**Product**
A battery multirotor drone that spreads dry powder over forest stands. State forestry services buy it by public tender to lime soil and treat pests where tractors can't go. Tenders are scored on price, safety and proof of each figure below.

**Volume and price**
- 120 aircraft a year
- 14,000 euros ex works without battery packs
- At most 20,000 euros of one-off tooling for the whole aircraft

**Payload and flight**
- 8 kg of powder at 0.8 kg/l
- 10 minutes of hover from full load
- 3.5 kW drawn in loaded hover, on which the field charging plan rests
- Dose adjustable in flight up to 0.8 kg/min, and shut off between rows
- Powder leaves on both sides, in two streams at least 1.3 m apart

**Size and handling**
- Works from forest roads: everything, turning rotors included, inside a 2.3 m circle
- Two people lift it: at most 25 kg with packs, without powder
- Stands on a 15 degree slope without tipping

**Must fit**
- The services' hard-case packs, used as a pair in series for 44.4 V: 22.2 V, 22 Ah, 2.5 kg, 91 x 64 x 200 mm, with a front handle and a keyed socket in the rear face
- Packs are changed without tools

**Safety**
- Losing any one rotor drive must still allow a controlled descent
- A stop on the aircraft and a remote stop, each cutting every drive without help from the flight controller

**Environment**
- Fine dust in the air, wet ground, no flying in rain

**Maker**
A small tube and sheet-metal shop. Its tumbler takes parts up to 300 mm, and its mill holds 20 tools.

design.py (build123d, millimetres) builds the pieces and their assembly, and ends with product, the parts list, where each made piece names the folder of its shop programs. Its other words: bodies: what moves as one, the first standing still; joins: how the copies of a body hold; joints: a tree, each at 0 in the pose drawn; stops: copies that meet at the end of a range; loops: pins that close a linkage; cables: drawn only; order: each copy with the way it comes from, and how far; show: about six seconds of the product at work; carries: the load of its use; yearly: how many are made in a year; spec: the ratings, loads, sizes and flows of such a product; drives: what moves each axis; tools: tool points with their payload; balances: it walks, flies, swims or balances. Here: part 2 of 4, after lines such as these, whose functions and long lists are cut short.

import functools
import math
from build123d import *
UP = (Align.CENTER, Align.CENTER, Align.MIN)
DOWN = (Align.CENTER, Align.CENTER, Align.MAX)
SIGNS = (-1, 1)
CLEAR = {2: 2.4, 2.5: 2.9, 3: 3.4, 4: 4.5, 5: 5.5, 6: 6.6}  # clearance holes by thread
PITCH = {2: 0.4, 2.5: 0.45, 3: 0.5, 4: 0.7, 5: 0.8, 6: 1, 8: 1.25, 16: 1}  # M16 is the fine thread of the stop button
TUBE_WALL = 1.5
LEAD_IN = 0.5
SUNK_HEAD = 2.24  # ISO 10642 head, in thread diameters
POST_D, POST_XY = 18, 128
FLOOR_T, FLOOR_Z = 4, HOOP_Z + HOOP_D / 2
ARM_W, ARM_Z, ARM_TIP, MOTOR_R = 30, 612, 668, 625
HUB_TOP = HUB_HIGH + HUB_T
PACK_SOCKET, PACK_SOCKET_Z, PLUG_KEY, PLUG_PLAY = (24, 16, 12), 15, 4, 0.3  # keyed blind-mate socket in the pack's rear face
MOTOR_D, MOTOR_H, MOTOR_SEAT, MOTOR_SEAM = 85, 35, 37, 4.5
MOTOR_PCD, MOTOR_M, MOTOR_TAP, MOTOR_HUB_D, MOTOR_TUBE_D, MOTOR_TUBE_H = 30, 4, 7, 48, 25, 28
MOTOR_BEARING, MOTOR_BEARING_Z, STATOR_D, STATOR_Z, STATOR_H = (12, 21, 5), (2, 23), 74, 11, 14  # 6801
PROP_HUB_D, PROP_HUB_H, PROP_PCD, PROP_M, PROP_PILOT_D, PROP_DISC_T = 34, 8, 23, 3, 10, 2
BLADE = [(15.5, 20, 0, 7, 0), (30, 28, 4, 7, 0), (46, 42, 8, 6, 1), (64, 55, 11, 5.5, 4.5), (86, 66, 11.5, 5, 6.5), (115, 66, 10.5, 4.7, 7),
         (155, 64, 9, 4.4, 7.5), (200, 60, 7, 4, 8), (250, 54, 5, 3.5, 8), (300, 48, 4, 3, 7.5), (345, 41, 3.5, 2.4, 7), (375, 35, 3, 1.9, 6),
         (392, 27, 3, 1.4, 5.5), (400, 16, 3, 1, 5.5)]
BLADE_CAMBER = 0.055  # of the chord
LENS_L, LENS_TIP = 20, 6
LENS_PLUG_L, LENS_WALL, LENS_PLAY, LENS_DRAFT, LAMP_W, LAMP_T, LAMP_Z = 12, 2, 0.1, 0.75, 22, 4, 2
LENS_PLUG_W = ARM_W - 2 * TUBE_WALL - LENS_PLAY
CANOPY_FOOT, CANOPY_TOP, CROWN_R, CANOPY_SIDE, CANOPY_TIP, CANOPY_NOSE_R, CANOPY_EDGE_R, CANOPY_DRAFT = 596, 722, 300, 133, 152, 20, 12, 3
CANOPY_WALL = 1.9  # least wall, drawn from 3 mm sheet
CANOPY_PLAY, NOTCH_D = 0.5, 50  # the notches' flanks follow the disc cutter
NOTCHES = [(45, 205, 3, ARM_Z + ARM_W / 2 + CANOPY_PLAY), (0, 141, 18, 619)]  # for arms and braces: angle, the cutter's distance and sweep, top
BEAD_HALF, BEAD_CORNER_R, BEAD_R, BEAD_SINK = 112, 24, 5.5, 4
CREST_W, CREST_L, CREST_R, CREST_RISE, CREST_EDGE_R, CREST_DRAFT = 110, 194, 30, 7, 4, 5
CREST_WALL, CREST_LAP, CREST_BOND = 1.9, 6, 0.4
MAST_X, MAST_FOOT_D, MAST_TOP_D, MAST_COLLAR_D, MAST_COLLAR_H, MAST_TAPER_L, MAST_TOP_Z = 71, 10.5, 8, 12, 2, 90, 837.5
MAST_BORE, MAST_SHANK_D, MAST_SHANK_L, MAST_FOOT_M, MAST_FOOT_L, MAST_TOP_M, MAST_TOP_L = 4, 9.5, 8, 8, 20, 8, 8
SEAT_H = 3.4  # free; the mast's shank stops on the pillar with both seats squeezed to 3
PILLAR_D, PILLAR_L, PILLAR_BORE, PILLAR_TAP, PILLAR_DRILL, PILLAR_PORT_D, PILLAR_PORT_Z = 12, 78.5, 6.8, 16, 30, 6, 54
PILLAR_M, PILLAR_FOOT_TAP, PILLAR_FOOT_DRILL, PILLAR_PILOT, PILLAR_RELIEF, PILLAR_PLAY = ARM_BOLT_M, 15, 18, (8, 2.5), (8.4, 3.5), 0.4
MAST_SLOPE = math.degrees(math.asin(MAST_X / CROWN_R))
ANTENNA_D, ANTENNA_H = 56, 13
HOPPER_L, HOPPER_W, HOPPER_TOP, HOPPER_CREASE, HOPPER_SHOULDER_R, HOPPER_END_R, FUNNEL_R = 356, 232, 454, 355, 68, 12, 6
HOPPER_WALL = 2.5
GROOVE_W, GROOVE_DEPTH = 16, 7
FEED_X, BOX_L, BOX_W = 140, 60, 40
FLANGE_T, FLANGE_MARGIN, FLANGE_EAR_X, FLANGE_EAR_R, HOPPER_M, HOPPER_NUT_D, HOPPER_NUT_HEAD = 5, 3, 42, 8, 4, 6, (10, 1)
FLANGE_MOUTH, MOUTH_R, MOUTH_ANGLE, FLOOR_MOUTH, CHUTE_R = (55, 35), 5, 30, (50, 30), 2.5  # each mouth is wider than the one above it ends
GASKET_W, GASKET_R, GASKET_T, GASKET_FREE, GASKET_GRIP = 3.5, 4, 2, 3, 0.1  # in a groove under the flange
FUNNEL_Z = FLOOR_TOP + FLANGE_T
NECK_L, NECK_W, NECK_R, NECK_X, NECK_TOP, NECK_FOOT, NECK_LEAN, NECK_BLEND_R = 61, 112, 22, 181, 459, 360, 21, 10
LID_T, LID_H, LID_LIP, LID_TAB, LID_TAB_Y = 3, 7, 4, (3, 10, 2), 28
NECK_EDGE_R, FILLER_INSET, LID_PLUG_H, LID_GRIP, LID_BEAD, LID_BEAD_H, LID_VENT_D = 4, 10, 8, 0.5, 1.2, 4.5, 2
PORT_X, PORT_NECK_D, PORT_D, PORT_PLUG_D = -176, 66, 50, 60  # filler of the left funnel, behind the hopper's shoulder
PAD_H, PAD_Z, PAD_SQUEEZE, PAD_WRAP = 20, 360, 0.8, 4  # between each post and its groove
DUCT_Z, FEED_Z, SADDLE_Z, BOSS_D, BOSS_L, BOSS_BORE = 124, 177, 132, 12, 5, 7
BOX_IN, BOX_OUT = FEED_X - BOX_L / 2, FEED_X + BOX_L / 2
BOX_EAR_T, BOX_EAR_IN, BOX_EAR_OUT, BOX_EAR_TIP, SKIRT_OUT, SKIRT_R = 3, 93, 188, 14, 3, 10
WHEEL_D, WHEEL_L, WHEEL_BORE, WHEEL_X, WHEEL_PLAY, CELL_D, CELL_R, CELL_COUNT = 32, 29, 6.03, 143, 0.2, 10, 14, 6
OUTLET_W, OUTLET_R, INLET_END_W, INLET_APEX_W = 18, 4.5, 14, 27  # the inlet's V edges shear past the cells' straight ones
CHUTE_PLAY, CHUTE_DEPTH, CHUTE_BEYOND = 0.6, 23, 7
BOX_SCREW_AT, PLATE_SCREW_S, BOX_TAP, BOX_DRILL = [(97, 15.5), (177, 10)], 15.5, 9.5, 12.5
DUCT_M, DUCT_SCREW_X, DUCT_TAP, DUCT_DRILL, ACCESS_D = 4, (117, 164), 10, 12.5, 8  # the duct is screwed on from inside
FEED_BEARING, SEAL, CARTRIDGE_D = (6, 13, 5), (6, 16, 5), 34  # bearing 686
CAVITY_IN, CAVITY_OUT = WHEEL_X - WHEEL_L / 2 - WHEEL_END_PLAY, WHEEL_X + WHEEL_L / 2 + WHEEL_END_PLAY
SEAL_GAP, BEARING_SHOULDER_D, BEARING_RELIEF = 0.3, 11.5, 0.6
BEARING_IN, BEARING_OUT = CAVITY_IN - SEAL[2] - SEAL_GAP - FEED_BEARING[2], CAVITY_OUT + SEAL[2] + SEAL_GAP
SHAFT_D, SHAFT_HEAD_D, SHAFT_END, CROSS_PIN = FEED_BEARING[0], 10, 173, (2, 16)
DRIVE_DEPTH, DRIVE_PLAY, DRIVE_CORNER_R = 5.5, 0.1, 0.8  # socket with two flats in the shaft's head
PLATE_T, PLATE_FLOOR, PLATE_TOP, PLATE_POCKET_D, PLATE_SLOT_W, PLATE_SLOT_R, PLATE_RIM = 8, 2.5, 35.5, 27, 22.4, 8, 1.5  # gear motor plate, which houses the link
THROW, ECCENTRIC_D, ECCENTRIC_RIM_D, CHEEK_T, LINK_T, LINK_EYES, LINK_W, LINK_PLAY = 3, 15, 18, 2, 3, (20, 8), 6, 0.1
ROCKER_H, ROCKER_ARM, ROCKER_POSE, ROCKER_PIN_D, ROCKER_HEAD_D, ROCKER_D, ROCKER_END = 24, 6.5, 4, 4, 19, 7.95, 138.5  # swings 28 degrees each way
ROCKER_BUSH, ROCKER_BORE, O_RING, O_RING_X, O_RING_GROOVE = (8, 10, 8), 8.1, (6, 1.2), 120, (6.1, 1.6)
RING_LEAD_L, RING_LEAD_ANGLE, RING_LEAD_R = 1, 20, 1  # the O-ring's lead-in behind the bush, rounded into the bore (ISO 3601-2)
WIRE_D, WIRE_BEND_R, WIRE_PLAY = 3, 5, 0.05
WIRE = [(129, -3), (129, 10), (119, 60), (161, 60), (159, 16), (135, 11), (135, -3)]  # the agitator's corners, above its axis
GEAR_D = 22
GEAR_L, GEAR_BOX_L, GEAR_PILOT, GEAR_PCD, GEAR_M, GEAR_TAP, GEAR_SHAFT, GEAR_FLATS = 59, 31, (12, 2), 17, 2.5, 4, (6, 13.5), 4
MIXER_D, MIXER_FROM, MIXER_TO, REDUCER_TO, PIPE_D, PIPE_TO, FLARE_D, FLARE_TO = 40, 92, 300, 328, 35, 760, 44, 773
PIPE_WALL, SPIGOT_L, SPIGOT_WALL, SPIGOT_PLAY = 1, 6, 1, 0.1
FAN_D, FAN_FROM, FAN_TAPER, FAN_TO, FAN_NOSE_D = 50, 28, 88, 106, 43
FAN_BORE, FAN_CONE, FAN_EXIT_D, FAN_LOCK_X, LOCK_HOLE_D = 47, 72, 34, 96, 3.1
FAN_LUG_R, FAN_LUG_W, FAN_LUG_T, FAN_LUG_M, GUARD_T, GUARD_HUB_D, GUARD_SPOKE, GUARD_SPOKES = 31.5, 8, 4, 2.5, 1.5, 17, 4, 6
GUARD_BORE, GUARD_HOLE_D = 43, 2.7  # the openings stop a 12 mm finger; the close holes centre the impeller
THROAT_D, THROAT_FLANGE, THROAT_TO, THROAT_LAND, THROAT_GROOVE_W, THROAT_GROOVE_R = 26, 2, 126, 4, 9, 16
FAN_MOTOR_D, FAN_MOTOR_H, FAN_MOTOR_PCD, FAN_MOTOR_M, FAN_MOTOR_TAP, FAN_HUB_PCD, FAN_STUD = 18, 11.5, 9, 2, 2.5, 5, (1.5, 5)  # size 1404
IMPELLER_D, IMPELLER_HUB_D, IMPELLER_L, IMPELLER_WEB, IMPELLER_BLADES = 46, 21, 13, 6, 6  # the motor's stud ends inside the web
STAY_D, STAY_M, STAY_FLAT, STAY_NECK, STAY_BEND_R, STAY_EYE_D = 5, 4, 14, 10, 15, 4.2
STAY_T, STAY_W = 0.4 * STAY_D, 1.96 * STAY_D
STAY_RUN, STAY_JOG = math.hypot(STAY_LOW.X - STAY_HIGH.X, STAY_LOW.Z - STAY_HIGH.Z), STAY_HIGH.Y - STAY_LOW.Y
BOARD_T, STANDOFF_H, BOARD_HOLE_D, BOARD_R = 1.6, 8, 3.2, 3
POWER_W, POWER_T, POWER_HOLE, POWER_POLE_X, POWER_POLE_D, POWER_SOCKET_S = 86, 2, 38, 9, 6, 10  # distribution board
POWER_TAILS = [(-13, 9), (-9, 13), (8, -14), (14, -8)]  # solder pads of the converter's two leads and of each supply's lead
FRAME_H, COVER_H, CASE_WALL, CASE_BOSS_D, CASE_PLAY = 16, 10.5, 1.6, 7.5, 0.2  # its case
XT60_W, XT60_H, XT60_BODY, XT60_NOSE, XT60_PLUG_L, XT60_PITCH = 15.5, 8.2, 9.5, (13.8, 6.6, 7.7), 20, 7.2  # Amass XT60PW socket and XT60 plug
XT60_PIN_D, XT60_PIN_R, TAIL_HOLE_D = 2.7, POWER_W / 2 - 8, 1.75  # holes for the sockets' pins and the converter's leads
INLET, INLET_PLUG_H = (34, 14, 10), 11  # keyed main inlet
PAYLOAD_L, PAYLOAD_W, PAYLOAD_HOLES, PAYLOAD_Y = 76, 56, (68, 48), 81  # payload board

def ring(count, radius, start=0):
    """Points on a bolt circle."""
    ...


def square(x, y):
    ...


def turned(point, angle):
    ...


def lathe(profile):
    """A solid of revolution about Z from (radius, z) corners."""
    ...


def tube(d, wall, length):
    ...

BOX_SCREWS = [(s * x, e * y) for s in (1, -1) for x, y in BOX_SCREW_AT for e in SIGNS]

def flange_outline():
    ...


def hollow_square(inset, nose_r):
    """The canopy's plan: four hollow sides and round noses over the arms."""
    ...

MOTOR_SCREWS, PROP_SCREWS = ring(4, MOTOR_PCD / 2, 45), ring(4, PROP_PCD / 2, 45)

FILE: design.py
def make_motor_stator():
    with BuildPart() as stator:
        with BuildSketch(Plane.XY.offset(STATOR_Z - 3)):
            Circle(STATOR_D / 2 - 12)
            Circle(MOTOR_TUBE_D / 2, mode=Mode.SUBTRACT)
            with PolarLocations(STATOR_D / 2 - 7, 18):
                Rectangle(12, 7.5)  # wound teeth
        extrude(amount=STATOR_H + 6)
    return stator.part


def make_motor_bearing():
    return tube(MOTOR_BEARING[1], (MOTOR_BEARING[1] - MOTOR_BEARING[0]) / 2 - 0.03, MOTOR_BEARING[2])


def make_motor_bell():
    with BuildPart() as bell:
        with Locations((0, 0, 4.6)):
            Cylinder(MOTOR_D / 2, MOTOR_H - 4.6, align=UP)
        chamfer(bell.edges().group_by(Axis.Z)[-1], 0.8)
        Hole(STATOR_D / 2 + 0.5)  # steel ring with its magnets
        with BuildSketch(Plane.XY.offset(MOTOR_H - MOTOR_SEAM)):
            Circle(MOTOR_D / 2)
            Circle(MOTOR_D / 2 - 0.5, mode=Mode.SUBTRACT)
        extrude(amount=-0.6, mode=Mode.SUBTRACT)  # joint of ring and cap
        with BuildSketch(Plane.XY.offset(MOTOR_H - 4)):
            with PolarLocations(MOTOR_D / 4 + 4, 6):
                Rectangle(MOTOR_D / 2 - 12, 8)
        extrude(amount=3)
        with Locations((0, 0, MOTOR_TUBE_H + 1)):
            Cylinder(PROP_HUB_D / 2, MOTOR_SEAT - MOTOR_TUBE_H - 1, align=UP)
        with Locations((0, 0, 1)):
            Cylinder(MOTOR_BEARING[0] / 2, MOTOR_H - 1, align=UP)
        with Locations((0, 0, MOTOR_SEAT)):
            Cylinder(PROP_PILOT_D / 2, PROP_HUB_H + PROP_DISC_T, align=UP)
            with Locations(PROP_SCREWS):
                Hole(PROP_M / 2, 6.5)
        chamfer(bell.edges().group_by(Axis.Z)[-1], LEAD_IN)
    return bell.part


def aerofoil(r, chord, angle, thick, rise, hand):
    """One blade section; hand 1 leads toward +Y. At the root it is an ellipse."""
    shaped = min(1, max(0, (r - 20) / 40))
    faces = []
    for side in SIGNS:
        points = []
        for k in range(9):
            t = math.pi * k / 8
            along = (1 - math.cos(t)) / 2  # 0 at the leading edge
            high = side * math.sin(t) * thick / 2 * (1 + shaped * 0.6 * math.cos(t)) + shaped * 4 * BLADE_CAMBER * chord * along * (1 - along)
            y, z = turned(((0.48 - along) * chord, high), angle)
            points.append((r, hand * y, z + rise))
        faces.append(Edge.make_spline(points, parameters=list(range(9))))
    return Wire(faces)


@functools.cache
def propeller(hand):
    blade = Solid.make_loft([aerofoil(*station, hand) for station in BLADE])
    with BuildPart() as prop:
        Cylinder(PROP_HUB_D / 2 + 2, PROP_HUB_H)
        with PolarLocations(0, 2):
            add(blade)
        Hole(PROP_PILOT_D / 2 + 0.05)
        with Locations(PROP_SCREWS):
            Hole(PROP_M / 2 + 0.1)
    return prop.part


def make_upper_propeller():
    return propeller(-1)


def make_lower_propeller():
    return propeller(1)


def make_propeller_disc():
    with BuildPart() as disc:
        with BuildSketch():
            Circle(PROP_HUB_D / 2 - 1)
            Circle(PROP_PILOT_D / 2 + 0.15, mode=Mode.SUBTRACT)
            with Locations(PROP_SCREWS):
                Circle(CLEAR[PROP_M] / 2, mode=Mode.SUBTRACT)
        extrude(amount=PROP_DISC_T)
    return disc.part


def lens_room():
    with BuildPart() as room:
        with BuildSketch(Plane.XY.offset(-LENS_PLUG_L)):
            RectangleRounded(LENS_PLUG_W - 2 * LENS_WALL, LENS_PLUG_W - 2 * LENS_WALL, 1)
        extrude(amount=LENS_PLUG_L + LAMP_Z + LAMP_T, taper=LENS_DRAFT)
        with BuildSketch(Plane.XY.offset(LAMP_Z + LAMP_T)):
            Rectangle(LAMP_W - 1, LAMP_W - 1)
        extrude(amount=LENS_L - LAMP_Z - LAMP_T - 2.5, taper=LENS_DRAFT)
        fillet(room.edges().group_by(Axis.Z)[-1], 8)
    return room.part


def make_lamp_cap():
    """z = 0 meets the arm's end; the plug is bonded into the tube, and the lamp onto the ledge inside."""
    room = lens_room()
    with BuildPart() as cap:
        with BuildSketch():
            Rectangle(ARM_W, ARM_W)
        extrude(amount=LENS_L, taper=LENS_DRAFT)
        fillet(cap.edges().group_by(Axis.Z)[-1], (ARM_W - LENS_TIP) / 2)
        with BuildSketch():
            RectangleRounded(LENS_PLUG_W, LENS_PLUG_W, 2)
        extrude(amount=LENS_PLUG_L, dir=(0, 0, -1), taper=LENS_DRAFT)
        chamfer(cap.edges().group_by(Axis.Z)[0], 0.4)
        add(room, mode=Mode.SUBTRACT)
    return cap.part


def make_lamp():
    with BuildPart() as lamp:
        with BuildSketch():
            RectangleRounded(LAMP_W, LAMP_W, 2)
        extrude(amount=LAMP_T)
        with Locations((0, 0, LAMP_T)):
            Cylinder(4, 4, align=UP)
        fillet(lamp.edges().group_by(Axis.Z)[-1], 3)
    return lamp.part


# ---------------------------------------------------------------- canopy

CROWN_Z = CANOPY_TOP - CROWN_R
CREST_FOOT = 695


def crown(rise):
    with BuildPart() as ball:
        with Locations((0, 0, CROWN_Z)):
            Sphere(CROWN_R + rise, rotation=(90, 0, 0))
    return ball.part


def crown_height(x, rise=0):
    return CROWN_Z + math.sqrt((CROWN_R + rise) ** 2 - x * x)


def domed(plan, foot, draft, rise, edge_r):
    """A drafted wall that rises from an outline at z = foot and is closed by the crown."""
    ball = crown(rise)
    with BuildPart() as body:
        extrude(plan.moved(Pos(0, 0, foot)), CANOPY_TOP + rise + 3 - foot, dir=(0, 0, 1), taper=draft)
        add(ball, mode=Mode.INTERSECT)
        fillet(body.faces().filter_by(GeomType.SPHERE)[0].edges(), edge_r)
    return body.part


def bead(radius):
    """The raised piping that runs round the crown."""
    def on_crown(x, y):
        return Vector(x, y, crown_height(math.hypot(x, y), -BEAD_SINK))

    run = BEAD_HALF - BEAD_CORNER_R
    side = Edge.make_three_point_arc(on_crown(BEAD_HALF, -run), on_crown(BEAD_HALF, 0), on_crown(BEAD_HALF, run))
    corner = Edge.make_tangent_arc(side @ 1, side % 1, on_crown(run, BEAD_HALF))
    lengths = []
    for arc in (side, corner):
        inward = Vector(0, 0, CROWN_Z) - arc @ 0
        section = Face(Wire.make_circle(radius, Plane(arc @ 0, x_dir=inward, z_dir=arc % 0)))
        lengths.append(Solid.revolve(section, math.degrees(arc.length / arc.radius), Axis(arc.arc_center, (arc @ 0 - arc.arc_center).cross(arc % 0))))
    return [length.rotate(Axis.Z, a) for a in range(0, 360, 90) for length in lengths]


@functools.cache
def canopy_body(inset, below=0):
    at_foot = inset - below * math.tan(math.radians(CANOPY_DRAFT))
    plan = hollow_square(at_foot, CANOPY_NOSE_R - at_foot)
    shell, piping = domed(plan, CANOPY_FOOT - below, CANOPY_DRAFT, -inset, CANOPY_EDGE_R - inset), bead(BEAD_R - inset)
    with BuildPart() as body:
        add(shell)
        add(piping)
    return body.part


def make_canopy():
    outer, inner = canopy_body(0), canopy_body(CANOPY_WALL, 2)
    with BuildPart() as canopy:
        add(outer)
        add(inner, mode=Mode.SUBTRACT)
        for angle, distance, sweep_l, top in NOTCHES:
            with BuildSketch(Plane.XY.offset(top)):
                with PolarLocations(distance, 4, angle):
                    SlotCenterToCenter(sweep_l, NOTCH_D, rotation=90)
            extrude(amount=-2 * ARM_W, mode=Mode.SUBTRACT)
        with BuildSketch(Plane.XY.offset(CREST_FOOT)):
            RectangleRounded(CREST_W + 2 * CANOPY_PLAY, CREST_L + 2 * CANOPY_PLAY, CREST_R + CANOPY_PLAY)
            with Locations((-MAST_X, 0), (MAST_X, 0)):
                Circle((MAST_SHANK_D + CANOPY_PLAY) / 2)
        extrude(amount=40, mode=Mode.SUBTRACT)
    return canopy.part


CREST_SINK = CANOPY_WALL + CREST_BOND


@functools.cache
def crest_body(inset, margin):
    """The raised panel on its square-cornered lap, which is bonded under the canopy's opening."""
    step = inset - 5 * math.tan(math.radians(CREST_DRAFT))
    with BuildSketch() as plan:
        RectangleRounded(CREST_W - 2 * step, CREST_L - 2 * step, CREST_R - step)
    panel, ball = domed(plan.sketch, CREST_FOOT, CREST_DRAFT, CREST_RISE - inset, CREST_EDGE_R - inset), crown(-CREST_SINK - inset)
    with BuildPart() as body:
        with BuildSketch(Plane.XY.offset(CREST_FOOT - 10 - inset)):
            Rectangle(CREST_W + 2 * margin, CREST_L + 2 * margin)
        extrude(amount=60)
        add(ball, mode=Mode.INTERSECT)
        add(panel)
    return body.part


def make_crest():
    outer, inner = crest_body(0, CREST_LAP), crest_body(CREST_WALL, CREST_LAP + 4)
    with BuildPart() as crest:
        add(outer)
        add(inner, mode=Mode.SUBTRACT)
    return crest.part


MAST_Z = HUB_TOP + PILLAR_L + MAST_SHANK_L
MAST_L = MAST_TOP_Z - MAST_Z


def make_mast():
    """Drawn tube, so that the antenna's lead runs inside. It is screwed home on its pillar once, and stays on the canopy."""
    top, foot, shank_r = MAST_TOP_M / 2, MAST_FOOT_M / 2, MAST_SHANK_D / 2
    return lathe([(MAST_BORE / 2, -MAST_FOOT_L), (foot - 0.8, -MAST_FOOT_L), (foot, 0.8 - MAST_FOOT_L), (foot, -MAST_SHANK_L), (shank_r, -MAST_SHANK_L), (shank_r, 0),
                  (MAST_COLLAR_D / 2, 0), (MAST_COLLAR_D / 2, 1), (MAST_FOOT_D / 2, 1 + MAST_COLLAR_H), (MAST_TOP_D / 2, MAST_TAPER_L), (top, MAST_L + MAST_TOP_L - 0.8),
                  (top - 0.8, MAST_L + MAST_TOP_L), (MAST_BORE / 2, MAST_L + MAST_TOP_L)])


def make_mast_pillar():
    """Its pilot finds the upper hub plate, and one screw from the battery bay holds it: the canopy lifts off with masts and antennas. The lead leaves toward -X."""
    r, (pilot_d, pilot_l) = PILLAR_D / 2, PILLAR_PILOT
    with BuildPart() as pillar:
        add(lathe([(0, -pilot_l), (pilot_d / 2 - LEAD_IN, -pilot_l), (pilot_d / 2, LEAD_IN - pilot_l), (pilot_d / 2, 0), (r - LEAD_IN, 0), (r, LEAD_IN),
                   (r, PILLAR_L - LEAD_IN), (r - LEAD_IN, PILLAR_L), (0, PILLAR_L)]))
        with Locations((0, 0, PILLAR_L)):
            Hole(PILLAR_RELIEF[0] / 2, PILLAR_RELIEF[1])
            Hole(MAST_FOOT_M / 2, PILLAR_TAP)
            Hole(PILLAR_BORE / 2, PILLAR_DRILL)
        with Locations((0, 0, -pilot_l)):
            Cylinder(PILLAR_M / 2, PILLAR_FOOT_TAP, align=UP, mode=Mode.SUBTRACT)
            Cylinder((PILLAR_M - PITCH[PILLAR_M]) / 2, PILLAR_FOOT_DRILL, align=UP, mode=Mode.SUBTRACT)
        with Locations(Plane((0, 0, PILLAR_PORT_Z), z_dir=(-1, 0, 0))):
            Cylinder(PILLAR_PORT_D / 2, PILLAR_D, align=UP, mode=Mode.SUBTRACT)
    return pillar.part


def make_mast_seat():
    """A rubber wedge on each side of the sloping crown; z = 0 is its square face."""
    with BuildPart() as seat:
        add(tube(MAST_COLLAR_D, (MAST_COLLAR_D - MAST_SHANK_D) / 2, 3 * SEAT_H))
        split(bisect_by=Plane((0, 0, SEAT_H), z_dir=Vector(0, 0, -1).rotate(Axis.Y, -MAST_SLOPE)))
    return seat.part


def make_antenna():
    with BuildPart() as antenna:
        with BuildSketch(Plane.XZ):
            with Locations((0, ANTENNA_H / 2 - 0.2)):
                Ellipse(ANTENNA_D / 2, ANTENNA_H / 2 + 0.2)
            Rectangle(ANTENNA_D, 2 * ANTENNA_H, align=(Align.MIN, Align.MIN), mode=Mode.INTERSECT)
        revolve(axis=Axis.Z)
        Cylinder(MAST_TOP_M / 2, MAST_TOP_L, align=UP, mode=Mode.SUBTRACT)
    return antenna.part


# ---------------------------------------------------------------- hopper

def barrel(inset, x0, x1, edge_r):
    """A length of the hopper's upper section, open downward."""
    with BuildPart() as part:
        with BuildSketch(Plane.YZ.offset(x0)) as section:
            with Locations((0, HOPPER_TOP - inset)):
                Rectangle(HOPPER_W - 2 * inset, HOPPER_TOP - FLOOR_Z + 40, align=(Align.CENTER, Align.MAX))
            fillet(section.vertices().group_by(Axis.Y)[-1], HOPPER_SHOULDER_R - inset)
        extrude(amount=x1 - x0)
        if edge_r:
            fillet([e for e in part.edges() if e.center().Z > FLOOR_Z and e.bounding_box().size.X < 0.01], edge_r)
    return part.part


def funnels(inset, below):
    """The sloping walls of both funnels, carried on upward."""
    drop = HOPPER_CREASE - FUNNEL_Z

    def wall(at_mouth, at_crease, z, way):
        slope = (at_crease - at_mouth) / drop
        return at_mouth + slope * (z - FUNNEL_Z) + way * inset * math.hypot(1, slope)

    low, high, notch = FUNNEL_Z - below, NECK_TOP + 20, HOPPER_CREASE + inset * math.hypot(1, drop / BOX_IN)
    ends = [(wall(BOX_IN, 0, low, 1), low), *[(wall(BOX_OUT, HOPPER_L / 2, z, -1), z) for z in (low, high)]]
    sides = [(wall(BOX_W / 2, HOPPER_W / 2, z, -1), z) for z in (low, high)]
    with BuildPart() as part:
        with BuildSketch(Plane.XZ) as front:
            Polygon((0, notch), *ends, *[(-x, z) for x, z in ends[::-1]], align=None)
            fillet([v for v in front.vertices() if abs(v.X) < 1], FUNNEL_R + 2 + inset)
        extrude(amount=HOPPER_W, both=True)
        with BuildSketch(Plane.YZ):
            Polygon(*sides, *[(-y, z) for y, z in sides[::-1]], align=None)
        extrude(amount=HOPPER_L, both=True, mode=Mode.INTERSECT)
        fillet([e for e in part.edges() if e.bounding_box().size.Z > 1], FUNNEL_R - inset)
    return part.part


def neck(section, x, top, inset):
    """A filler neck, which leans outward; x is its middle at NECK_TOP."""
    lean = math.radians(math.copysign(NECK_LEAN, x))
    with BuildPart() as part:
        extrude(section.moved(Pos(x + (top - NECK_TOP) * math.tan(lean), 0, top)), (top - NECK_FOOT) / math.cos(lean), dir=(-math.sin(lean), 0, -math.cos(lean)))
        fillet(part.edges().group_by(Axis.Z)[-1], NECK_EDGE_R - inset)
    return part.part


def neck_section(inset):
    with BuildSketch() as section:
        RectangleRounded(NECK_L - 2 * inset / math.cos(math.radians(NECK_LEAN)), NECK_W - 2 * inset, NECK_R - inset)
    return section.sketch


def neck_blend(inset):
    """The fillet round the main neck's root, which runs out under the lid."""
    end, tall = barrel(inset, 0, HOPPER_L / 2 - inset, HOPPER_END_R - inset), neck(neck_section(inset), NECK_X, NECK_TOP + 20, inset)
    with BuildPart() as blend:
        add(end)
        add(tall)
        fillet(blend.edges(Select.NEW), NECK_BLEND_R + inset)
        with Locations((NECK_X + NECK_R / 2, 0, HOPPER_TOP - inset - 0.5)):
            Box(NECK_L, NECK_W + 4 * NECK_BLEND_R, HOPPER_TOP - NECK_FOOT, align=DOWN, mode=Mode.INTERSECT)
    return blend.part


@functools.cache
def hopper_body(inset, below=0):
    edge_r, near, far = HOPPER_END_R - inset, POST_XY - GROOVE_W / 2 - inset, POST_XY + GROOVE_W / 2 + inset
    lengths = [barrel(inset, -near, near, edge_r), barrel(inset + GROOVE_DEPTH, -far - 15, far + 15, 0),
               barrel(inset, far, HOPPER_L / 2 - inset, edge_r), barrel(inset, inset - HOPPER_L / 2, -far, edge_r)]
    with BuildSketch() as port:
        Circle(PORT_NECK_D / 2 - inset)
    slopes = funnels(inset, below)
    necks = [neck(neck_section(inset), NECK_X, NECK_TOP - inset, inset), neck(port.sketch, PORT_X, NECK_TOP - inset, inset), neck_blend(inset + 0.15)]
    with BuildPart() as body:
        for length in lengths:
            add(length)
        add(slopes, mode=Mode.INTERSECT)
        for part in necks:
            add(part)
    return body.part


FILLER = (NECK_L - 2 * FILLER_INSET, NECK_W - 2 * FILLER_INSET, NECK_R - FILLER_INSET)


def make_hopper():
    """Holds 11.5 litres; each funnel has its own filler."""
    outer, inner = hopper_body(0), hopper_body(HOPPER_WALL, 2)
    with BuildPart() as hopper:
        add(outer)
        add(inner, mode=Mode.SUBTRACT)
        with BuildSketch(Plane.XY.offset(NECK_TOP)):
            with Locations((NECK_X, 0)):
                RectangleRounded(*FILLER)
            with Locations((PORT_X, 0)):
                Circle(PORT_D / 2)
        extrude(amount=-HOPPER_WALL - 1, mode=Mode.SUBTRACT)
    return hopper.part


def gasket_outline(grip=0):
    with BuildSketch() as outline:
        RectangleRounded(*[size + 2 * (GASKET_W + grip) for size in FLANGE_MOUTH], GASKET_R + GASKET_W + grip)
        RectangleRounded(*[size - 2 * grip for size in FLANGE_MOUTH], GASKET_R - grip, mode=Mode.SUBTRACT)
    return outline.sketch


def make_outlet_flange():
    """Screwed down hard on the floor; the groove sets the gasket's squeeze."""
    outline, groove = flange_outline(), gasket_outline()
    with BuildPart() as flange:
        extrude(outline, FLANGE_T)
        for z, inset in ((FLANGE_T, 0), (0, FLANGE_T * math.tan(math.radians(MOUTH_ANGLE)))):
            with BuildSketch(Plane.XY.offset(z)):
                RectangleRounded(*[size - 2 * inset for size in FLANGE_MOUTH], MOUTH_R - inset)
        loft(ruled=True, mode=Mode.SUBTRACT)
        extrude(groove, GASKET_T, mode=Mode.SUBTRACT)
        with Locations((-FLANGE_EAR_X, 0), (FLANGE_EAR_X, 0)):
            Hole(HOPPER_NUT_D / 2)
    return flange.part


def make_outlet_gasket():
    with BuildPart() as gasket:
        extrude(gasket_outline(GASKET_GRIP), GASKET_FREE)  # drawn free; it grips in its groove, and the floor squeezes it to GASKET_T
    return gasket.part


def make_hopper_nut():
    """A flanged, knurled insert; z = 0 is the underside of its flange."""
    (head_d, head_t), length = HOPPER_NUT_HEAD, FLANGE_T - 0.2
    return lathe([(HOPPER_M / 2, -length), (HOPPER_NUT_D / 2 - 0.3, -length), (HOPPER_NUT_D / 2, 0.3 - length), (HOPPER_NUT_D / 2, 0), (head_d / 2, 0), (head_d / 2, head_t), (HOPPER_M / 2, head_t)])


def make_filler_lid():
    """z = 0 lies on the neck. The soft plug seals on the filler's edge and its bead snaps under it; it is peeled off by two tabs."""
    with BuildPart() as lid:
        with BuildSketch(Plane.XY.offset(LID_T)):
            RectangleRounded(NECK_L + 2 * LID_LIP, NECK_W + 2 * LID_LIP, NECK_R + LID_LIP)
        extrude(amount=-LID_H)
        fillet(lid.edges().group_by(Axis.Z)[-1], 2)
        with BuildSketch():
            RectangleRounded(NECK_L + 2 * LID_LIP - 4, NECK_W + 2 * LID_LIP - 4, NECK_R + LID_LIP - 2)
        extrude(amount=-LID_H, mode=Mode.SUBTRACT)
        with Locations([(NECK_L / 2 + LID_LIP, s * LID_TAB_Y, LID_T - LID_H) for s in SIGNS]):
            Box(*LID_TAB, align=(Align.MIN, Align.CENTER, Align.MIN))
        for beyond, high in ((LID_GRIP, LID_PLUG_H), (LID_BEAD, LID_BEAD_H)):
            with BuildSketch(Plane.XY.offset(-LID_PLUG_H)):
                RectangleRounded(FILLER[0] + 2 * beyond, FILLER[1] + 2 * beyond, FILLER[2] + beyond)
                offset(amount=LID_GRIP - beyond - LID_T, mode=Mode.SUBTRACT)
            extrude(amount=high)
        chamfer(lid.faces().sort_by(Axis.Z)[0].outer_wire().edges(), 2)
        Hole(LID_VENT_D / 2)
    return lid.part


def make_port_plug():
    """z = 0 lies on the neck; the soft skirt seals on the hole's edge and its bead snaps under it."""
    skirt, bead_r, bore = PORT_D / 2 + LID_GRIP, PORT_D / 2 + LID_BEAD, PORT_D / 2 + LID_GRIP - LID_T
    return lathe([(0, 0), (bore, 0), (bore, -LID_PLUG_H), (bead_r - 2, -LID_PLUG_H), (bead_r, 2 - LID_PLUG_H), (bead_r, LID_BEAD_H - LID_PLUG_H), (skirt, LID_BEAD_H - LID_PLUG_H), (skirt, 0),
                  (PORT_PLUG_D / 2, 0), (PORT_PLUG_D / 2, LID_T - 1), (PORT_PLUG_D / 2 - 1, LID_T), (0, LID_T)])


def make_vent_filter():
    with BuildPart() as patch:
        Cylinder(6, 0.5, align=DOWN)
    return patch.part


def make_hopper_pad():
    """The origin is the post's axis. Drawn free: the hopper's groove, toward -Y, squeezes it."""
    reach = POST_XY - HOPPER_W / 2 + GROOVE_DEPTH + PAD_SQUEEZE
    with BuildPart() as pad:
        with BuildSketch():
            with Locations((0, -reach)):
                Rectangle(GROOVE_W, reach - POST_D / 2 + PAD_WRAP, align=(Align.CENTER, Align.MIN))
            Circle(POST_D / 2, mode=Mode.SUBTRACT)
        extrude(amount=PAD_H)
    return pad.part


# ---------------------------------------------------------------- feeders and ducts

PLATE_SCREWS, GEAR_SCREWS = square(PLATE_SCREW_S, PLATE_SCREW_S), ring(4, GEAR_PCD / 2, 45)
FAN_LUGS, FAN_MOTOR_SCREWS, FAN_HUB_SCREWS = ring(4, FAN_LUG_R), ring(4, FAN_MOTOR_PCD / 2), ring(2, FAN_HUB_PCD / 2)

BOX_BORES = [(CARTRIDGE_D, CAVITY_IN), (WHEEL_D + 2 * WHEEL_PLAY, CAVITY_OUT), (SEAL[1], CAVITY_OUT + SEAL[2]), (FEED_BEARING[1], BEARING_OUT + FEED_BEARING[2]),
             (BEARING_SHOULDER_D, BEARING_OUT + FEED_BEARING[2] + BEARING_RELIEF), (BOSS_BORE, BOX_OUT + BOSS_L)]  # diameter and where it ends
SKIRT_H = math.sqrt(SKIRT_R ** 2 - (SKIRT_R - SKIRT_OUT) ** 2)
RING_MOUTH_D = ROCKER_BORE + 2 * RING_LEAD_L * math.tan(math.radians(RING_LEAD_ANGLE))  # wider than the ring in its groove


def chute_section(depth):
    """Middle, length and width of the box's throat at a depth below its top."""
    mouth, foot = (FEED_X, FLOOR_MOUTH[0] + CHUTE_PLAY, FLOOR_MOUTH[1] + CHUTE_PLAY), (WHEEL_X, WHEEL_L, INLET_END_W)
    return [a + (b - a) * depth / CHUTE_DEPTH for a, b in zip(mouth, foot)]


def inlet_outline():
    with BuildSketch() as outline:
        side = [(-WHEEL_L / 2, INLET_END_W / 2), (0, INLET_APEX_W / 2), (WHEEL_L / 2, INLET_END_W / 2)]
        Polygon(*[(WHEEL_X + x, -y) for x, y in side], *[(WHEEL_X - x, y) for x, y in side], align=None)
        fillet(outline.vertices(), OUTLET_R)
    return outline.sketch


def ear_outline():
    side = [(BOX_EAR_IN, BOX_W / 2), (BOX_OUT + SKIRT_OUT, BOX_W / 2), (BOX_EAR_OUT, BOX_EAR_TIP / 2)]
    with BuildSketch() as outline:
        Polygon(*[(x, -y) for x, y in side], *side[::-1], align=None)
    return outline.sketch


def make_feeder_box():
    """z = 0 is the wheel's axis. Bored from the inboard face for cartridge, wheel, seal, bearing and agitator; nothing is welded to it."""
    top, bottom, ears, inlet = FLOOR_Z - FEED_Z, SADDLE_Z - FEED_Z, ear_outline(), inlet_outline()
    with BuildPart() as chute:
        for depth in (-1, CHUTE_DEPTH + CHUTE_BEYOND):
            x, length, width = chute_section(depth)
            with BuildSketch(Plane.XY.offset(top - depth)):
                with Locations((x, 0)):
                    Rectangle(length, width)
        loft(ruled=True)
        fillet([e for e in chute.edges() if e.bounding_box().size.Z > 1], CHUTE_R)
    with BuildPart() as box:
        with BuildSketch(Plane.XZ):
            with BuildLine():
                Polyline((BOX_OUT, bottom + SKIRT_H), (BOX_OUT, top), (BOX_IN, top), (BOX_IN, bottom + SKIRT_H))
                for x, s in ((BOX_IN, -1), (BOX_OUT, 1)):
                    TangentArc((x, bottom + SKIRT_H), (x + s * SKIRT_OUT, bottom), tangent=(0, -1))
                Line((BOX_IN - SKIRT_OUT, bottom), (BOX_OUT + SKIRT_OUT, bottom))
            make_face()
        extrude(amount=BOX_W / 2, both=True)
        extrude(ears.moved(Pos(0, 0, top)), -BOX_EAR_T)
        with Locations(Plane.YZ.offset(BOX_OUT)):
            Cylinder(BOSS_D / 2, BOSS_L, align=UP)
        with Locations(Plane.YZ.offset(BOX_IN)):
            for d, end in BOX_BORES:
                Cylinder(d / 2, end - BOX_IN, align=UP, mode=Mode.SUBTRACT)
            Cone(CARTRIDGE_D / 2 + LEAD_IN, CARTRIDGE_D / 2, LEAD_IN, align=UP, mode=Mode.SUBTRACT)
            with Locations((0, DUCT_Z - FEED_Z)):
                Cylinder(MIXER_D / 2, 3 * BOX_L, mode=Mode.SUBTRACT)
            with Locations((0, ROCKER_H)):
                Cylinder(ROCKER_BUSH[1] / 2, ROCKER_BUSH[2], align=UP, mode=Mode.SUBTRACT)
                Cylinder(ROCKER_BORE / 2, BOX_L / 3, align=UP, mode=Mode.SUBTRACT)
                with Locations((0, 0, ROCKER_BUSH[2])):
                    Cone(RING_MOUTH_D / 2, ROCKER_BORE / 2, RING_LEAD_L, align=UP, mode=Mode.SUBTRACT)
                fillet(box.edges(Select.LAST).filter_by(GeomType.CIRCLE).sort_by(SortBy.RADIUS)[0], RING_LEAD_R)
            with Locations(PLATE_SCREWS):
                Cylinder(3 / 2, BOX_TAP, align=UP, mode=Mode.SUBTRACT)
                Cylinder((3 - PITCH[3]) / 2, BOX_DRILL, align=UP, mode=Mode.SUBTRACT)
        add(chute.part, mode=Mode.SUBTRACT)
        extrude(inlet, top, mode=Mode.SUBTRACT)
        with BuildSketch():
            with Locations((WHEEL_X, 0)):
                RectangleRounded(WHEEL_L, OUTLET_W, OUTLET_R)
        extrude(amount=bottom, mode=Mode.SUBTRACT)
        with Locations([(x, y, top) for x, y in BOX_SCREWS[:4]]):
            Hole(CLEAR[3] / 2, BOX_EAR_T)
        with Locations([(x, 0, DUCT_Z + MIXER_D / 2 - FEED_Z) for x in DUCT_SCREW_X]):
            Cylinder(DUCT_M / 2, 2 * DUCT_TAP, mode=Mode.SUBTRACT)
            Cylinder((DUCT_M - PITCH[DUCT_M]) / 2, DUCT_DRILL, align=UP, mode=Mode.SUBTRACT)
    return box.part


CARTRIDGE_L = CAVITY_IN - BOX_IN


def make_bearing_cartridge():
    r, seal, seat = (CARTRIDGE_D - 0.04) / 2, CARTRIDGE_L - SEAL[2], BEARING_IN - BOX_IN
    return lathe([(BEARING_SHOULDER_D / 2, 0), (r, 0), (r, CARTRIDGE_L - 0.3), (r - 0.3, CARTRIDGE_L), (SEAL[1] / 2 + LEAD_IN, CARTRIDGE_L), (SEAL[1] / 2, CARTRIDGE_L - LEAD_IN),
                  (SEAL[1] / 2, seal), (FEED_BEARING[1] / 2 + 0.3, seal), (FEED_BEARING[1] / 2, seal - 0.3), (FEED_BEARING[1] / 2, seat), (BEARING_SHOULDER_D / 2, seat)])


SHAFT_FROM = BOX_IN + 0.5


def drive_socket():
    """The gear motor's shaft and its two flats, with their play."""
    with BuildSketch() as outline:
        Circle((GEAR_SHAFT[0] + DRIVE_PLAY) / 2)
        Rectangle(GEAR_FLATS + DRIVE_PLAY, 2 * GEAR_SHAFT[0], mode=Mode.INTERSECT)
        fillet(outline.vertices(), DRIVE_CORNER_R)
    return outline.sketch


def make_feed_shaft():
    """The closed head takes both flats of the gear motor's shaft; a spring pin drives the wheel."""
    head, length, r, socket_outline = BEARING_IN - SHAFT_FROM, SHAFT_END - SHAFT_FROM, SHAFT_D / 2, drive_socket()
    with BuildPart() as shaft:
        add(lathe([(0, 0), (SHAFT_HEAD_D / 2 - LEAD_IN, 0), (SHAFT_HEAD_D / 2, LEAD_IN), (SHAFT_HEAD_D / 2, head - 1), (SHAFT_HEAD_D / 2 - 1, head), (r, head),
                   (r, length - 1), (r - LEAD_IN, length), (0, length)]))
        extrude(socket_outline, DRIVE_DEPTH, mode=Mode.SUBTRACT)
        with Locations((0, 0, WHEEL_X - SHAFT_FROM)):
            Cylinder(CROSS_PIN[0] / 2, 2 * SHAFT_D, rotation=(0, 90, 0), mode=Mode.SUBTRACT)
    return shaft.part


def make_feed_wheel():
    """Passes 10 cm3 a turn; at any angle a land shuts each side between inlet and outlet."""
    with BuildPart() as wheel:
        with BuildSketch():
            Circle(WHEEL_D / 2)
            Circle(WHEEL_BORE / 2, mode=Mode.SUBTRACT)
            with PolarLocations(CELL_R + CELL_D / 2, CELL_COUNT):
                SlotCenterToCenter(CELL_D, CELL_D, mode=Mode.SUBTRACT)
        extrude(amount=WHEEL_L / 2, both=True)
        Cylinder(CROSS_PIN[0] / 2, WHEEL_D, rotation=(0, 90, 0), mode=Mode.SUBTRACT)
    return wheel.part


def make_cross_pin():
    return tube(CROSS_PIN[0], 0.4, CROSS_PIN[1])


def motor_plate_blank():
    with BuildSketch() as blank:
        with Locations((0, (PLATE_TOP - BOX_W / 2) / 2)):
            RectangleRounded(BOX_W, PLATE_TOP + BOX_W / 2, 4)
    return blank.sketch


def make_gear_motor_plate():
    """z = 0 takes the gear motor; the pocket shuts in the eccentric and the link."""
    with BuildPart() as plate:
        extrude(motor_plate_blank(), PLATE_T)
        with BuildSketch(Plane.XY.offset(PLATE_FLOOR)):
            Circle(PLATE_POCKET_D / 2)
            RectangleRounded(PLATE_SLOT_W, PLATE_TOP - PLATE_RIM, PLATE_SLOT_R, align=(Align.CENTER, Align.MIN))
        extrude(amount=PLATE_T, mode=Mode.SUBTRACT)
        Hole(GEAR_PILOT[0] / 2 + 0.05)
        with Locations(PLATE_SCREWS):
            Hole(CLEAR[3] / 2)
        with Locations([(x, y, PLATE_FLOOR) for x, y in GEAR_SCREWS]):
            CounterSinkHole(CLEAR[GEAR_M] / 2, SUNK_HEAD * GEAR_M / 2, counter_sink_angle=90)
    return plate.part


LINK_X = BOX_IN - PLATE_T + PLATE_FLOOR + 2 * LINK_PLAY
CHEEK_X = LINK_X + LINK_T + LINK_PLAY
ROCKER_PIN = Vector(0, ROCKER_H) + Vector(turned((ROCKER_ARM, 0), ROCKER_POSE))  # across and above the wheel's axis
LINK_RUN = ROCKER_PIN - Vector(THROW, 0)
LINK_L, LINK_ANGLE = LINK_RUN.length, math.degrees(math.atan2(LINK_RUN.Y, LINK_RUN.X))


def make_eccentric():
    """The origin is its own middle, on the cheek's face; it slips onto the gear motor's flats, THROW toward -X."""
    r, length, socket_outline = (ECCENTRIC_D - LINK_PLAY) / 2, CHEEK_X - LINK_X, drive_socket()
    with BuildPart() as eccentric:
        add(lathe([(0, -length), (r - 0.3, -length), (r, 0.3 - length), (r, 0), (ECCENTRIC_RIM_D / 2, 0), (ECCENTRIC_RIM_D / 2, CHEEK_T), (0, CHEEK_T)]))
        extrude(socket_outline.moved(Pos(-THROW, 0)), length, both=True, mode=Mode.SUBTRACT)
    return eccentric.part


def link_outline():
    with BuildSketch() as outline:
        Rectangle(LINK_L, LINK_W, align=(Align.MIN, Align.CENTER))
        for x, d in zip((0, LINK_L), LINK_EYES):
            with Locations((x, 0)):
                Circle(d / 2)
        fillet([v for v in outline.vertices() if abs(abs(v.Y) - LINK_W / 2) < 0.01], 3)
    return outline.sketch


def make_agitator_link():
    with BuildPart() as link:
        extrude(link_outline(), LINK_T)
        Hole(ECCENTRIC_D / 2)
        with Locations((LINK_L, 0)):
            Hole(ROCKER_PIN_D / 2)
    return link.part


def make_agitator_shaft():
    """z = 0 is the head's face, from which the crank pin stands; the agitator's legs are bonded into the cross holes."""
    r, length, groove = ROCKER_D / 2, ROCKER_END - CHEEK_X, [O_RING_X - CHEEK_X + s * O_RING_GROOVE[1] / 2 for s in SIGNS]
    with BuildPart() as shaft:
        add(lathe([(0, 0), (ROCKER_HEAD_D / 2, 0), (ROCKER_HEAD_D / 2, CHEEK_T), (r, CHEEK_T), (r, groove[0]), *[(O_RING_GROOVE[0] / 2, z) for z in groove], (r, groove[1]),
                   (r, length - LEAD_IN), (r - LEAD_IN, length), (0, length)]))
        with Locations((ROCKER_ARM, 0)):
            Cylinder((ROCKER_PIN_D - LINK_PLAY) / 2, CHEEK_X - LINK_X, align=DOWN)
        with Locations([(0, 0, x - CHEEK_X) for x, _ in (WIRE[0], WIRE[-1])]):
            Cylinder((WIRE_D + WIRE_PLAY) / 2, 2 * ROCKER_D, rotation=(90, 0, 0), mode=Mode.SUBTRACT)
    return shaft.part


def make_agitator():
    """Rocks once a turn of the wheel, and cuts through the powder from the inlet up to where the funnel is 85 wide."""
    corners = [(0, high, x - CHEEK_X) for x, high in WIRE]
    with BuildPart() as wire:
        with BuildLine() as path:
            FilletPolyline(corners, radius=WIRE_BEND_R)
        with BuildSketch(Plane(corners[0], z_dir=(0, 1, 0))):
            Circle(WIRE_D / 2)
        sweep(path=path.wire())
    return wire.part


def make_o_ring():
    with BuildPart() as seal:
        Torus(sum(O_RING) / 2, O_RING[1] / 2)
    return seal.part


def make_gear_motor():
    with BuildPart() as motor:
        Cylinder(GEAR_D / 2, GEAR_L, align=DOWN)
        chamfer(motor.edges().filter_by(GeomType.CIRCLE), 0.4)
        with BuildSketch(Plane.XY.offset(-GEAR_BOX_L), Plane.XY.offset(7 - GEAR_L)):
            Circle(GEAR_D / 2)
            Circle(GEAR_D / 2 - 0.4, mode=Mode.SUBTRACT)
        extrude(amount=0.5, mode=Mode.SUBTRACT)  # joints of gearbox, motor and encoder cap
        Cylinder(GEAR_PILOT[0] / 2, GEAR_PILOT[1], align=UP)
        Hole(GEAR_SHAFT[0] / 2 + 0.1, GEAR_TAP)
        with Locations(GEAR_SCREWS):
            Hole(GEAR_M / 2, GEAR_TAP)
        with Locations((0, 0, -GEAR_L)):
            Box(12, 6, 3, align=UP, mode=Mode.SUBTRACT)  # six-way socket
    return motor.part


def make_gear_motor_shaft():
    d, length = GEAR_SHAFT
    with BuildPart() as shaft:
        with Locations((0, 0, length)):
            Cylinder(d / 2, length + GEAR_TAP - 0.2, align=DOWN)
        chamfer(shaft.edges().group_by(Axis.Z)[-1], 0.3)
        with Locations([(s * (GEAR_FLATS + d) / 2, 0, PLATE_FLOOR) for s in SIGNS]):
            Box(d, d, length, align=UP, mode=Mode.SUBTRACT)
    return shaft.part


def make_bearing_inner():
    return tube(8.2, (8.2 - FEED_BEARING[0]) / 2, FEED_BEARING[2])


def make_bearing_outer():
    with BuildPart() as outer:
        Cylinder(FEED_BEARING[1] / 2, FEED_BEARING[2], align=UP)
        chamfer(outer.edges().filter_by(GeomType.CIRCLE), 0.3)
        Hole(8.3 / 2)
    return outer.part


def make_shaft_seal():
    """The lip faces +Z."""
    bore, d, w = SEAL[0] / 2, SEAL[1] / 2, SEAL[2]
    return lathe([(bore + 0.6, 0), (d - 0.4, 0), (d, 0.4), (d, w), (d - 1.2, w), (d - 1.2, 1.2), (bore + 1.8, 1.2), (bore + 1.4, w - 0.6), (bore + 0.5, w - 0.6), (bore, w - 1.4), (bore, w - 1.8)])


def make_mixing_tube():
    with BuildPart() as mixer:
        with BuildSketch(Plane.YZ.offset(MIXER_FROM)):
            Circle(MIXER_D / 2)
            Circle(MIXER_D / 2 - TUBE_WALL, mode=Mode.SUBTRACT)
        extrude(amount=MIXER_TO - MIXER_FROM)
        with BuildSketch():
            with Locations((WHEEL_X, 0)):
                RectangleRounded(WHEEL_L, OUTLET_W, OUTLET_R)
        extrude(amount=MIXER_D, mode=Mode.SUBTRACT)
        with Locations([(x, 0, MIXER_D / 2 - TUBE_WALL) for x in DUCT_SCREW_X]):
            Cylinder(ACCESS_D / 2, MIXER_D, align=DOWN, mode=Mode.SUBTRACT)  # passes screw and key, and faces the head's seat
            Hole(CLEAR[DUCT_M] / 2)
        with Locations((FAN_LOCK_X, 0)):
            Cylinder(LOCK_HOLE_D / 2, MIXER_D, align=DOWN, mode=Mode.SUBTRACT)
    return mixer.part


def make_duct_plug():
    """z = 0 lies on the tube; its bead snaps behind the wall."""
    r = ACCESS_D / 2
    return lathe([(0, -4.5), (r - 0.8, -4.5), (r + 0.4, -2.8), (r + 0.4, -2.2), (r, -2.2), (r, 0), (r + 2, 0), (r + 1.5, 1.2), (0, 1.5)])


MIXER_SPIGOT, PIPE_SPIGOT = (MIXER_D - SPIGOT_PLAY) / 2 - TUBE_WALL, (PIPE_D - SPIGOT_PLAY) / 2 - PIPE_WALL


def make_reducer():
    length, big, small = REDUCER_TO - MIXER_TO, MIXER_SPIGOT, PIPE_SPIGOT
    return lathe([(big - SPIGOT_WALL, -SPIGOT_L), (big - 0.3, -SPIGOT_L), (big, 0.3 - SPIGOT_L), (big, 0), (MIXER_D / 2, 0), (PIPE_D / 2, length), (small, length),
                  (small, length + SPIGOT_L - 0.3), (small - 0.3, length + SPIGOT_L), (small - SPIGOT_WALL, length + SPIGOT_L), (small - SPIGOT_WALL, length), (big - SPIGOT_WALL, 0)])


def make_discharge_tube():
    return tube(PIPE_D, PIPE_WALL, PIPE_TO - REDUCER_TO)


def make_flare():
    length, r = FLARE_TO - PIPE_TO, PIPE_SPIGOT
    return lathe([(r - SPIGOT_WALL, -SPIGOT_L), (r - 0.3, -SPIGOT_L), (r, 0.3 - SPIGOT_L), (r, 0), (PIPE_D / 2, 0), (PIPE_D / 2, 3), (FLARE_D / 2, length - 1), (FLARE_D / 2, length),
                  (FLARE_D / 2 - PIPE_WALL, length), (r - SPIGOT_WALL, 2)])


def fan_lugs(inner):
    with BuildSketch() as lugs:
        Circle(FAN_D / 2)
        with PolarLocations(FAN_LUG_R / 2, 4):
            SlotCenterToCenter(FAN_LUG_R, FAN_LUG_W)
        fillet([v for v in lugs.vertices() if abs(Vector(v).length - FAN_D / 2) < 0.01 and min(abs(v.X), abs(v.Y)) > 1], 3)
        Circle(inner / 2, mode=Mode.SUBTRACT)
    return lugs.sketch


FAN_L, FAN_SOCKET = FAN_TO - FAN_FROM, MIXER_FROM - THROAT_FLANGE - FAN_FROM
FAN_SOCKET_R = (MIXER_D + SPIGOT_PLAY) / 2


def make_fan_housing():
    """z = 0 is the inlet; the nose slips over the mixing tube, and the lock screw lies toward -Y."""
    with BuildPart() as housing:
        add(lathe([(FAN_BORE / 2, 0), (FAN_D / 2, 0), (FAN_D / 2, FAN_TAPER - FAN_FROM), (FAN_NOSE_D / 2, FAN_L), (FAN_SOCKET_R + LEAD_IN, FAN_L), (FAN_SOCKET_R, FAN_L - LEAD_IN),
                   (FAN_SOCKET_R, FAN_SOCKET), (FAN_EXIT_D / 2, FAN_SOCKET), (FAN_EXIT_D / 2, FAN_SOCKET - 2), (FAN_BORE / 2, FAN_CONE - FAN_FROM)]))
        extrude(fan_lugs(FAN_BORE), FAN_LUG_T)
        with Locations(FAN_LUGS):
            Cylinder(FAN_LUG_M / 2, FAN_LUG_T, align=UP, mode=Mode.SUBTRACT)
        with Locations((0, 0, FAN_LOCK_X - FAN_FROM)):
            Cylinder(3 / 2, FAN_D, rotation=(90, 0, 0), align=UP, mode=Mode.SUBTRACT)
    return housing.part


THROAT_R = MIXER_SPIGOT - 0.05
THROAT_GROOVE_X = DUCT_SCREW_X[0] - MIXER_FROM


def make_throat():
    """The groove, toward +Y, passes the head of the inboard duct screw; the wall opposite shuts that screw's access hole."""
    length = THROAT_TO - MIXER_FROM
    with BuildPart() as throat:
        add(lathe([(FAN_EXIT_D / 2, -THROAT_FLANGE), (MIXER_D / 2 - 0.1, -THROAT_FLANGE), (MIXER_D / 2 - 0.1, 0), (THROAT_R, 0), (THROAT_R, length - 1), (THROAT_R - 1, length),
                   (THROAT_D / 2, length), (THROAT_D / 2, length - THROAT_LAND)]))
        with BuildSketch(Plane.XZ.offset(-THROAT_GROOVE_R)):
            with Locations((0, length)):
                SlotCenterToCenter(2 * (length - THROAT_GROOVE_X), THROAT_GROOVE_W, rotation=90)
        extrude(amount=-THROAT_R, mode=Mode.SUBTRACT)
    return throat.part


def make_fan_guard():
    rim = fan_lugs(GUARD_BORE)
    with BuildPart() as guard:
        with BuildSketch():
            add(rim)
            Circle(GUARD_HUB_D / 2)
            with PolarLocations(FAN_BORE / 4, GUARD_SPOKES, 30):
                Rectangle(FAN_BORE / 2, GUARD_SPOKE)
            Circle(4 / 2, mode=Mode.SUBTRACT)
            with Locations(FAN_MOTOR_SCREWS):
                Circle(2.1 / 2, mode=Mode.SUBTRACT)
            with Locations(FAN_LUGS):
                Circle(GUARD_HOLE_D / 2, mode=Mode.SUBTRACT)
        extrude(amount=-GUARD_T)
    return guard.part


def make_fan_stator():
    with BuildPart() as stator:
        Cylinder(FAN_MOTOR_D / 2 - 1, FAN_MOTOR_TAP + 0.5, align=UP)
        Cylinder(3, FAN_MOTOR_H - 3.5, align=UP)
        with BuildSketch(Plane.XY.offset(4)):
            with PolarLocations(4.6, 9):
                Rectangle(4.4, 1.6)  # wound teeth
        extrude(amount=4)
        Hole(1.55)
        with Locations(FAN_MOTOR_SCREWS):
            Cylinder(FAN_MOTOR_M / 2, FAN_MOTOR_TAP + 0.5, align=UP, mode=Mode.SUBTRACT)
    return stator.part


def make_fan_bell():
    r, h = FAN_MOTOR_D / 2, FAN_MOTOR_H
    with BuildPart() as bell:
        add(lathe([(0, 0.5), (1.5, 0.5), (1.5, h - 3), (r - 1.7, h - 3), (r - 1.7, 3.5), (r, 3.5), (r, h - 1.6), (r - 0.6, h - 1), (4, h - 1), (4, h), (FAN_STUD[0] / 2, h),
                   (FAN_STUD[0] / 2, h + FAN_STUD[1]), (0, h + FAN_STUD[1])]))
        with Locations([(x, y, h) for x, y in FAN_HUB_SCREWS]):
            Cylinder(FAN_MOTOR_M / 2, FAN_MOTOR_TAP, align=DOWN, mode=Mode.SUBTRACT)
    return bell.part


def make_impeller():
    """z = 0 seats on the bell, and the cup hangs back over it. Turning right-handed about Z, it blows along +Z."""
    with BuildPart() as blade:
        for r, chord, angle in ((IMPELLER_HUB_D / 2 - 0.9, 9, 52), (IMPELLER_D / 2 - 1, 15, 28)):
            with BuildSketch(Plane.YZ.offset(r)):
                with Locations((0, IMPELLER_WEB - IMPELLER_L / 2)):
                    Ellipse(chord / 2, 0.6, rotation=-angle)
        loft(ruled=True)
    with BuildPart() as impeller:
        with Locations((0, 0, IMPELLER_WEB)):
            Cylinder(IMPELLER_HUB_D / 2, IMPELLER_L, align=DOWN)
        with PolarLocations(0, IMPELLER_BLADES):
            add(blade.part)
        Cylinder(FAN_MOTOR_D / 2 + 0.3, IMPELLER_L, align=DOWN, mode=Mode.SUBTRACT)
        Hole(FAN_STUD[0] / 2 + 0.02)
        with Locations(FAN_HUB_SCREWS):
            Hole(2.1 / 2)
    return impeller.part


STAY_LEAD = STAY_FLAT / 2 + STAY_NECK  # from the eye to the bend's corner


def make_stay():
    """From the eye at the origin along X, stepping over by STAY_JOG toward -Y; both ends are hammered flat."""
    start, round_from = -STAY_FLAT / 2, STAY_FLAT / 2 + 1.2 * STAY_D
    with BuildPart() as stay:
        with BuildLine() as path:
            FilletPolyline((round_from, 0), (STAY_LEAD, 0), (STAY_RUN - STAY_LEAD, -STAY_JOG), (STAY_RUN - round_from, -STAY_JOG), radius=STAY_BEND_R)
        with BuildSketch(Plane.YZ.offset(round_from)):
            Circle(STAY_D / 2)
        sweep(path=path.wire())
    with BuildPart() as eye:
        with BuildSketch(Plane.YZ.offset(-start)):
            Rectangle(STAY_T, STAY_W)
        with BuildSketch(Plane.YZ.offset(round_from)):
            Circle(STAY_D / 2)
        loft(ruled=True)
        Box(STAY_FLAT, STAY_T, STAY_W)
        Cylinder(STAY_EYE_D / 2, STAY_D, rotation=(90, 0, 0), mode=Mode.SUBTRACT)
    with BuildPart() as whole:
        add(stay.part)
        with Locations(Location(), Location((STAY_RUN, -STAY_JOG, 0), (0, 0, 180))):
            add(eye.part)
    return whole.part


# ---------------------------------------------------------------- electrics

POWER_POLES = [turned((s * POWER_POLE_X, 0), 45) for s in SIGNS]


def board(length, width, thickness, holes):
    with BuildPart() as pcb:
        with BuildSketch():
            RectangleRounded(length, width, BOARD_R)
            with Locations(holes):
                Circle(BOARD_HOLE_D / 2, mode=Mode.SUBTRACT)
        extrude(amount=thickness)
    return pcb.part


def make_power_board():
    bare = board(POWER_W, POWER_W, POWER_T, square(POWER_HOLE, POWER_HOLE))
    with BuildPart() as pcb:
        add(bare)
        with Locations(POWER_POLES):
            Hole(POWER_POLE_D / 2)
        with Locations(POWER_TAILS[:2]):
            Hole(TAIL_HOLE_D / 2)
        with PolarLocations(XT60_PIN_R, 4):
            with Locations([(0, s * POWER_SOCKET_S + e * XT60_PITCH / 2) for s, e in square(1, 1)]):
                Hole(XT60_PIN_D / 2)
    return pcb.part


def make_payload_board():
    return board(PAYLOAD_L, PAYLOAD_W, BOARD_T, square(PAYLOAD_HOLES[0] / 2, PAYLOAD_HOLES[1] / 2))


def case_wall():
    with BuildSketch() as wall:
        RectangleRounded(POWER_W, POWER_W, BOARD_R)
        RectangleRounded(POWER_W - 2 * CASE_WALL, POWER_W - 2 * CASE_WALL, BOARD_R - CASE_WALL, mode=Mode.SUBTRACT)
        with Locations(square(POWER_W / 2, POWER_W / 2)):
            RectangleRounded(POWER_W - 2 * POWER_HOLE + CASE_BOSS_D, POWER_W - 2 * POWER_HOLE + CASE_BOSS_D, BOARD_R)
        RectangleRounded(POWER_W, POWER_W, BOARD_R, mode=Mode.INTERSECT)
        with Locations(square(POWER_HOLE, POWER_HOLE)):
            Circle(CLEAR[3] / 2, mode=Mode.SUBTRACT)
    return wall.sketch


def make_board_frame():
    """Shuts the room between hub plate and power board, and lowers the board's plugs below the speed controllers."""
    with BuildPart() as frame:
        extrude(case_wall(), FRAME_H)
    return frame.part


def make_board_cover():
    """z = 0 lies on the power board's parts side; the sockets fill its openings."""
    wall = case_wall()
    with BuildPart() as cover:
        with BuildSketch(Plane.XY.offset(COVER_H)):
            RectangleRounded(POWER_W, POWER_W, BOARD_R)
            with Locations(square(POWER_HOLE, POWER_HOLE)):
                Circle(CLEAR[3] / 2, mode=Mode.SUBTRACT)
            Rectangle(INLET[0] + 2 * CASE_PLAY, INLET[1] + 2 * CASE_PLAY, rotation=45, mode=Mode.SUBTRACT)
        extrude(amount=-CASE_WALL)
        extrude(wall, COVER_H)
        with PolarLocations(POWER_W / 2, 4):
            with Locations([(0, s * POWER_SOCKET_S) for s in SIGNS]):
                Box(4 * CASE_WALL, XT60_W + 2 * CASE_PLAY, XT60_H + CASE_PLAY, align=UP, mode=Mode.SUBTRACT)
    return cover.part


def xt60_nose():
    with BuildSketch(Plane.YZ) as nose:
        with Locations((0, XT60_H / 2)):
            Rectangle(*XT60_NOSE[:2])
        chamfer(nose.vertices().group_by(Axis.X)[0], 2)
    return nose.sketch


def make_motor_socket():
    """z = 0 lies on the board, whose edge is at x = 0."""
    nose = xt60_nose()
    with BuildPart() as part:
        Box(XT60_BODY, XT60_W, XT60_H, align=(Align.MAX, Align.CENTER, Align.MIN))
        extrude(nose, XT60_NOSE[2])
    return part.part


def make_motor_plug():
    nose = xt60_nose()
    with BuildPart() as part:
        Box(XT60_PLUG_L, XT60_W, XT60_H, align=(Align.MIN, Align.CENTER, Align.MIN))
        extrude(nose, XT60_NOSE[2], mode=Mode.SUBTRACT)
    return part.part


def make_inlet_socket():
    with BuildPart() as part:
        Box(*INLET, align=UP)
        chamfer(part.edges().filter_by(Axis.Z).group_by(Axis.X)[0], PLUG_KEY)
        with Locations([(s * POWER_POLE_X, 0, INLET[2]) for s in SIGNS]):
            Hole(4, INLET[2] - 2)
    return part.part


def make_inlet_plug():
    """A latching right-angle plug; z = 0 meets the socket."""
    with BuildPart() as part:
        Box(*INLET[:2], INLET_PLUG_H, align=UP)
        chamfer(part.edges().filter_by(Axis.Z).group_by(Axis.X)[0], PLUG_KEY)
        with Locations([(s * POWER_POLE_X, 0) for s in SIGNS]):
            Cylinder(4, INLET[2] - 2, align=DOWN)
    return part.part
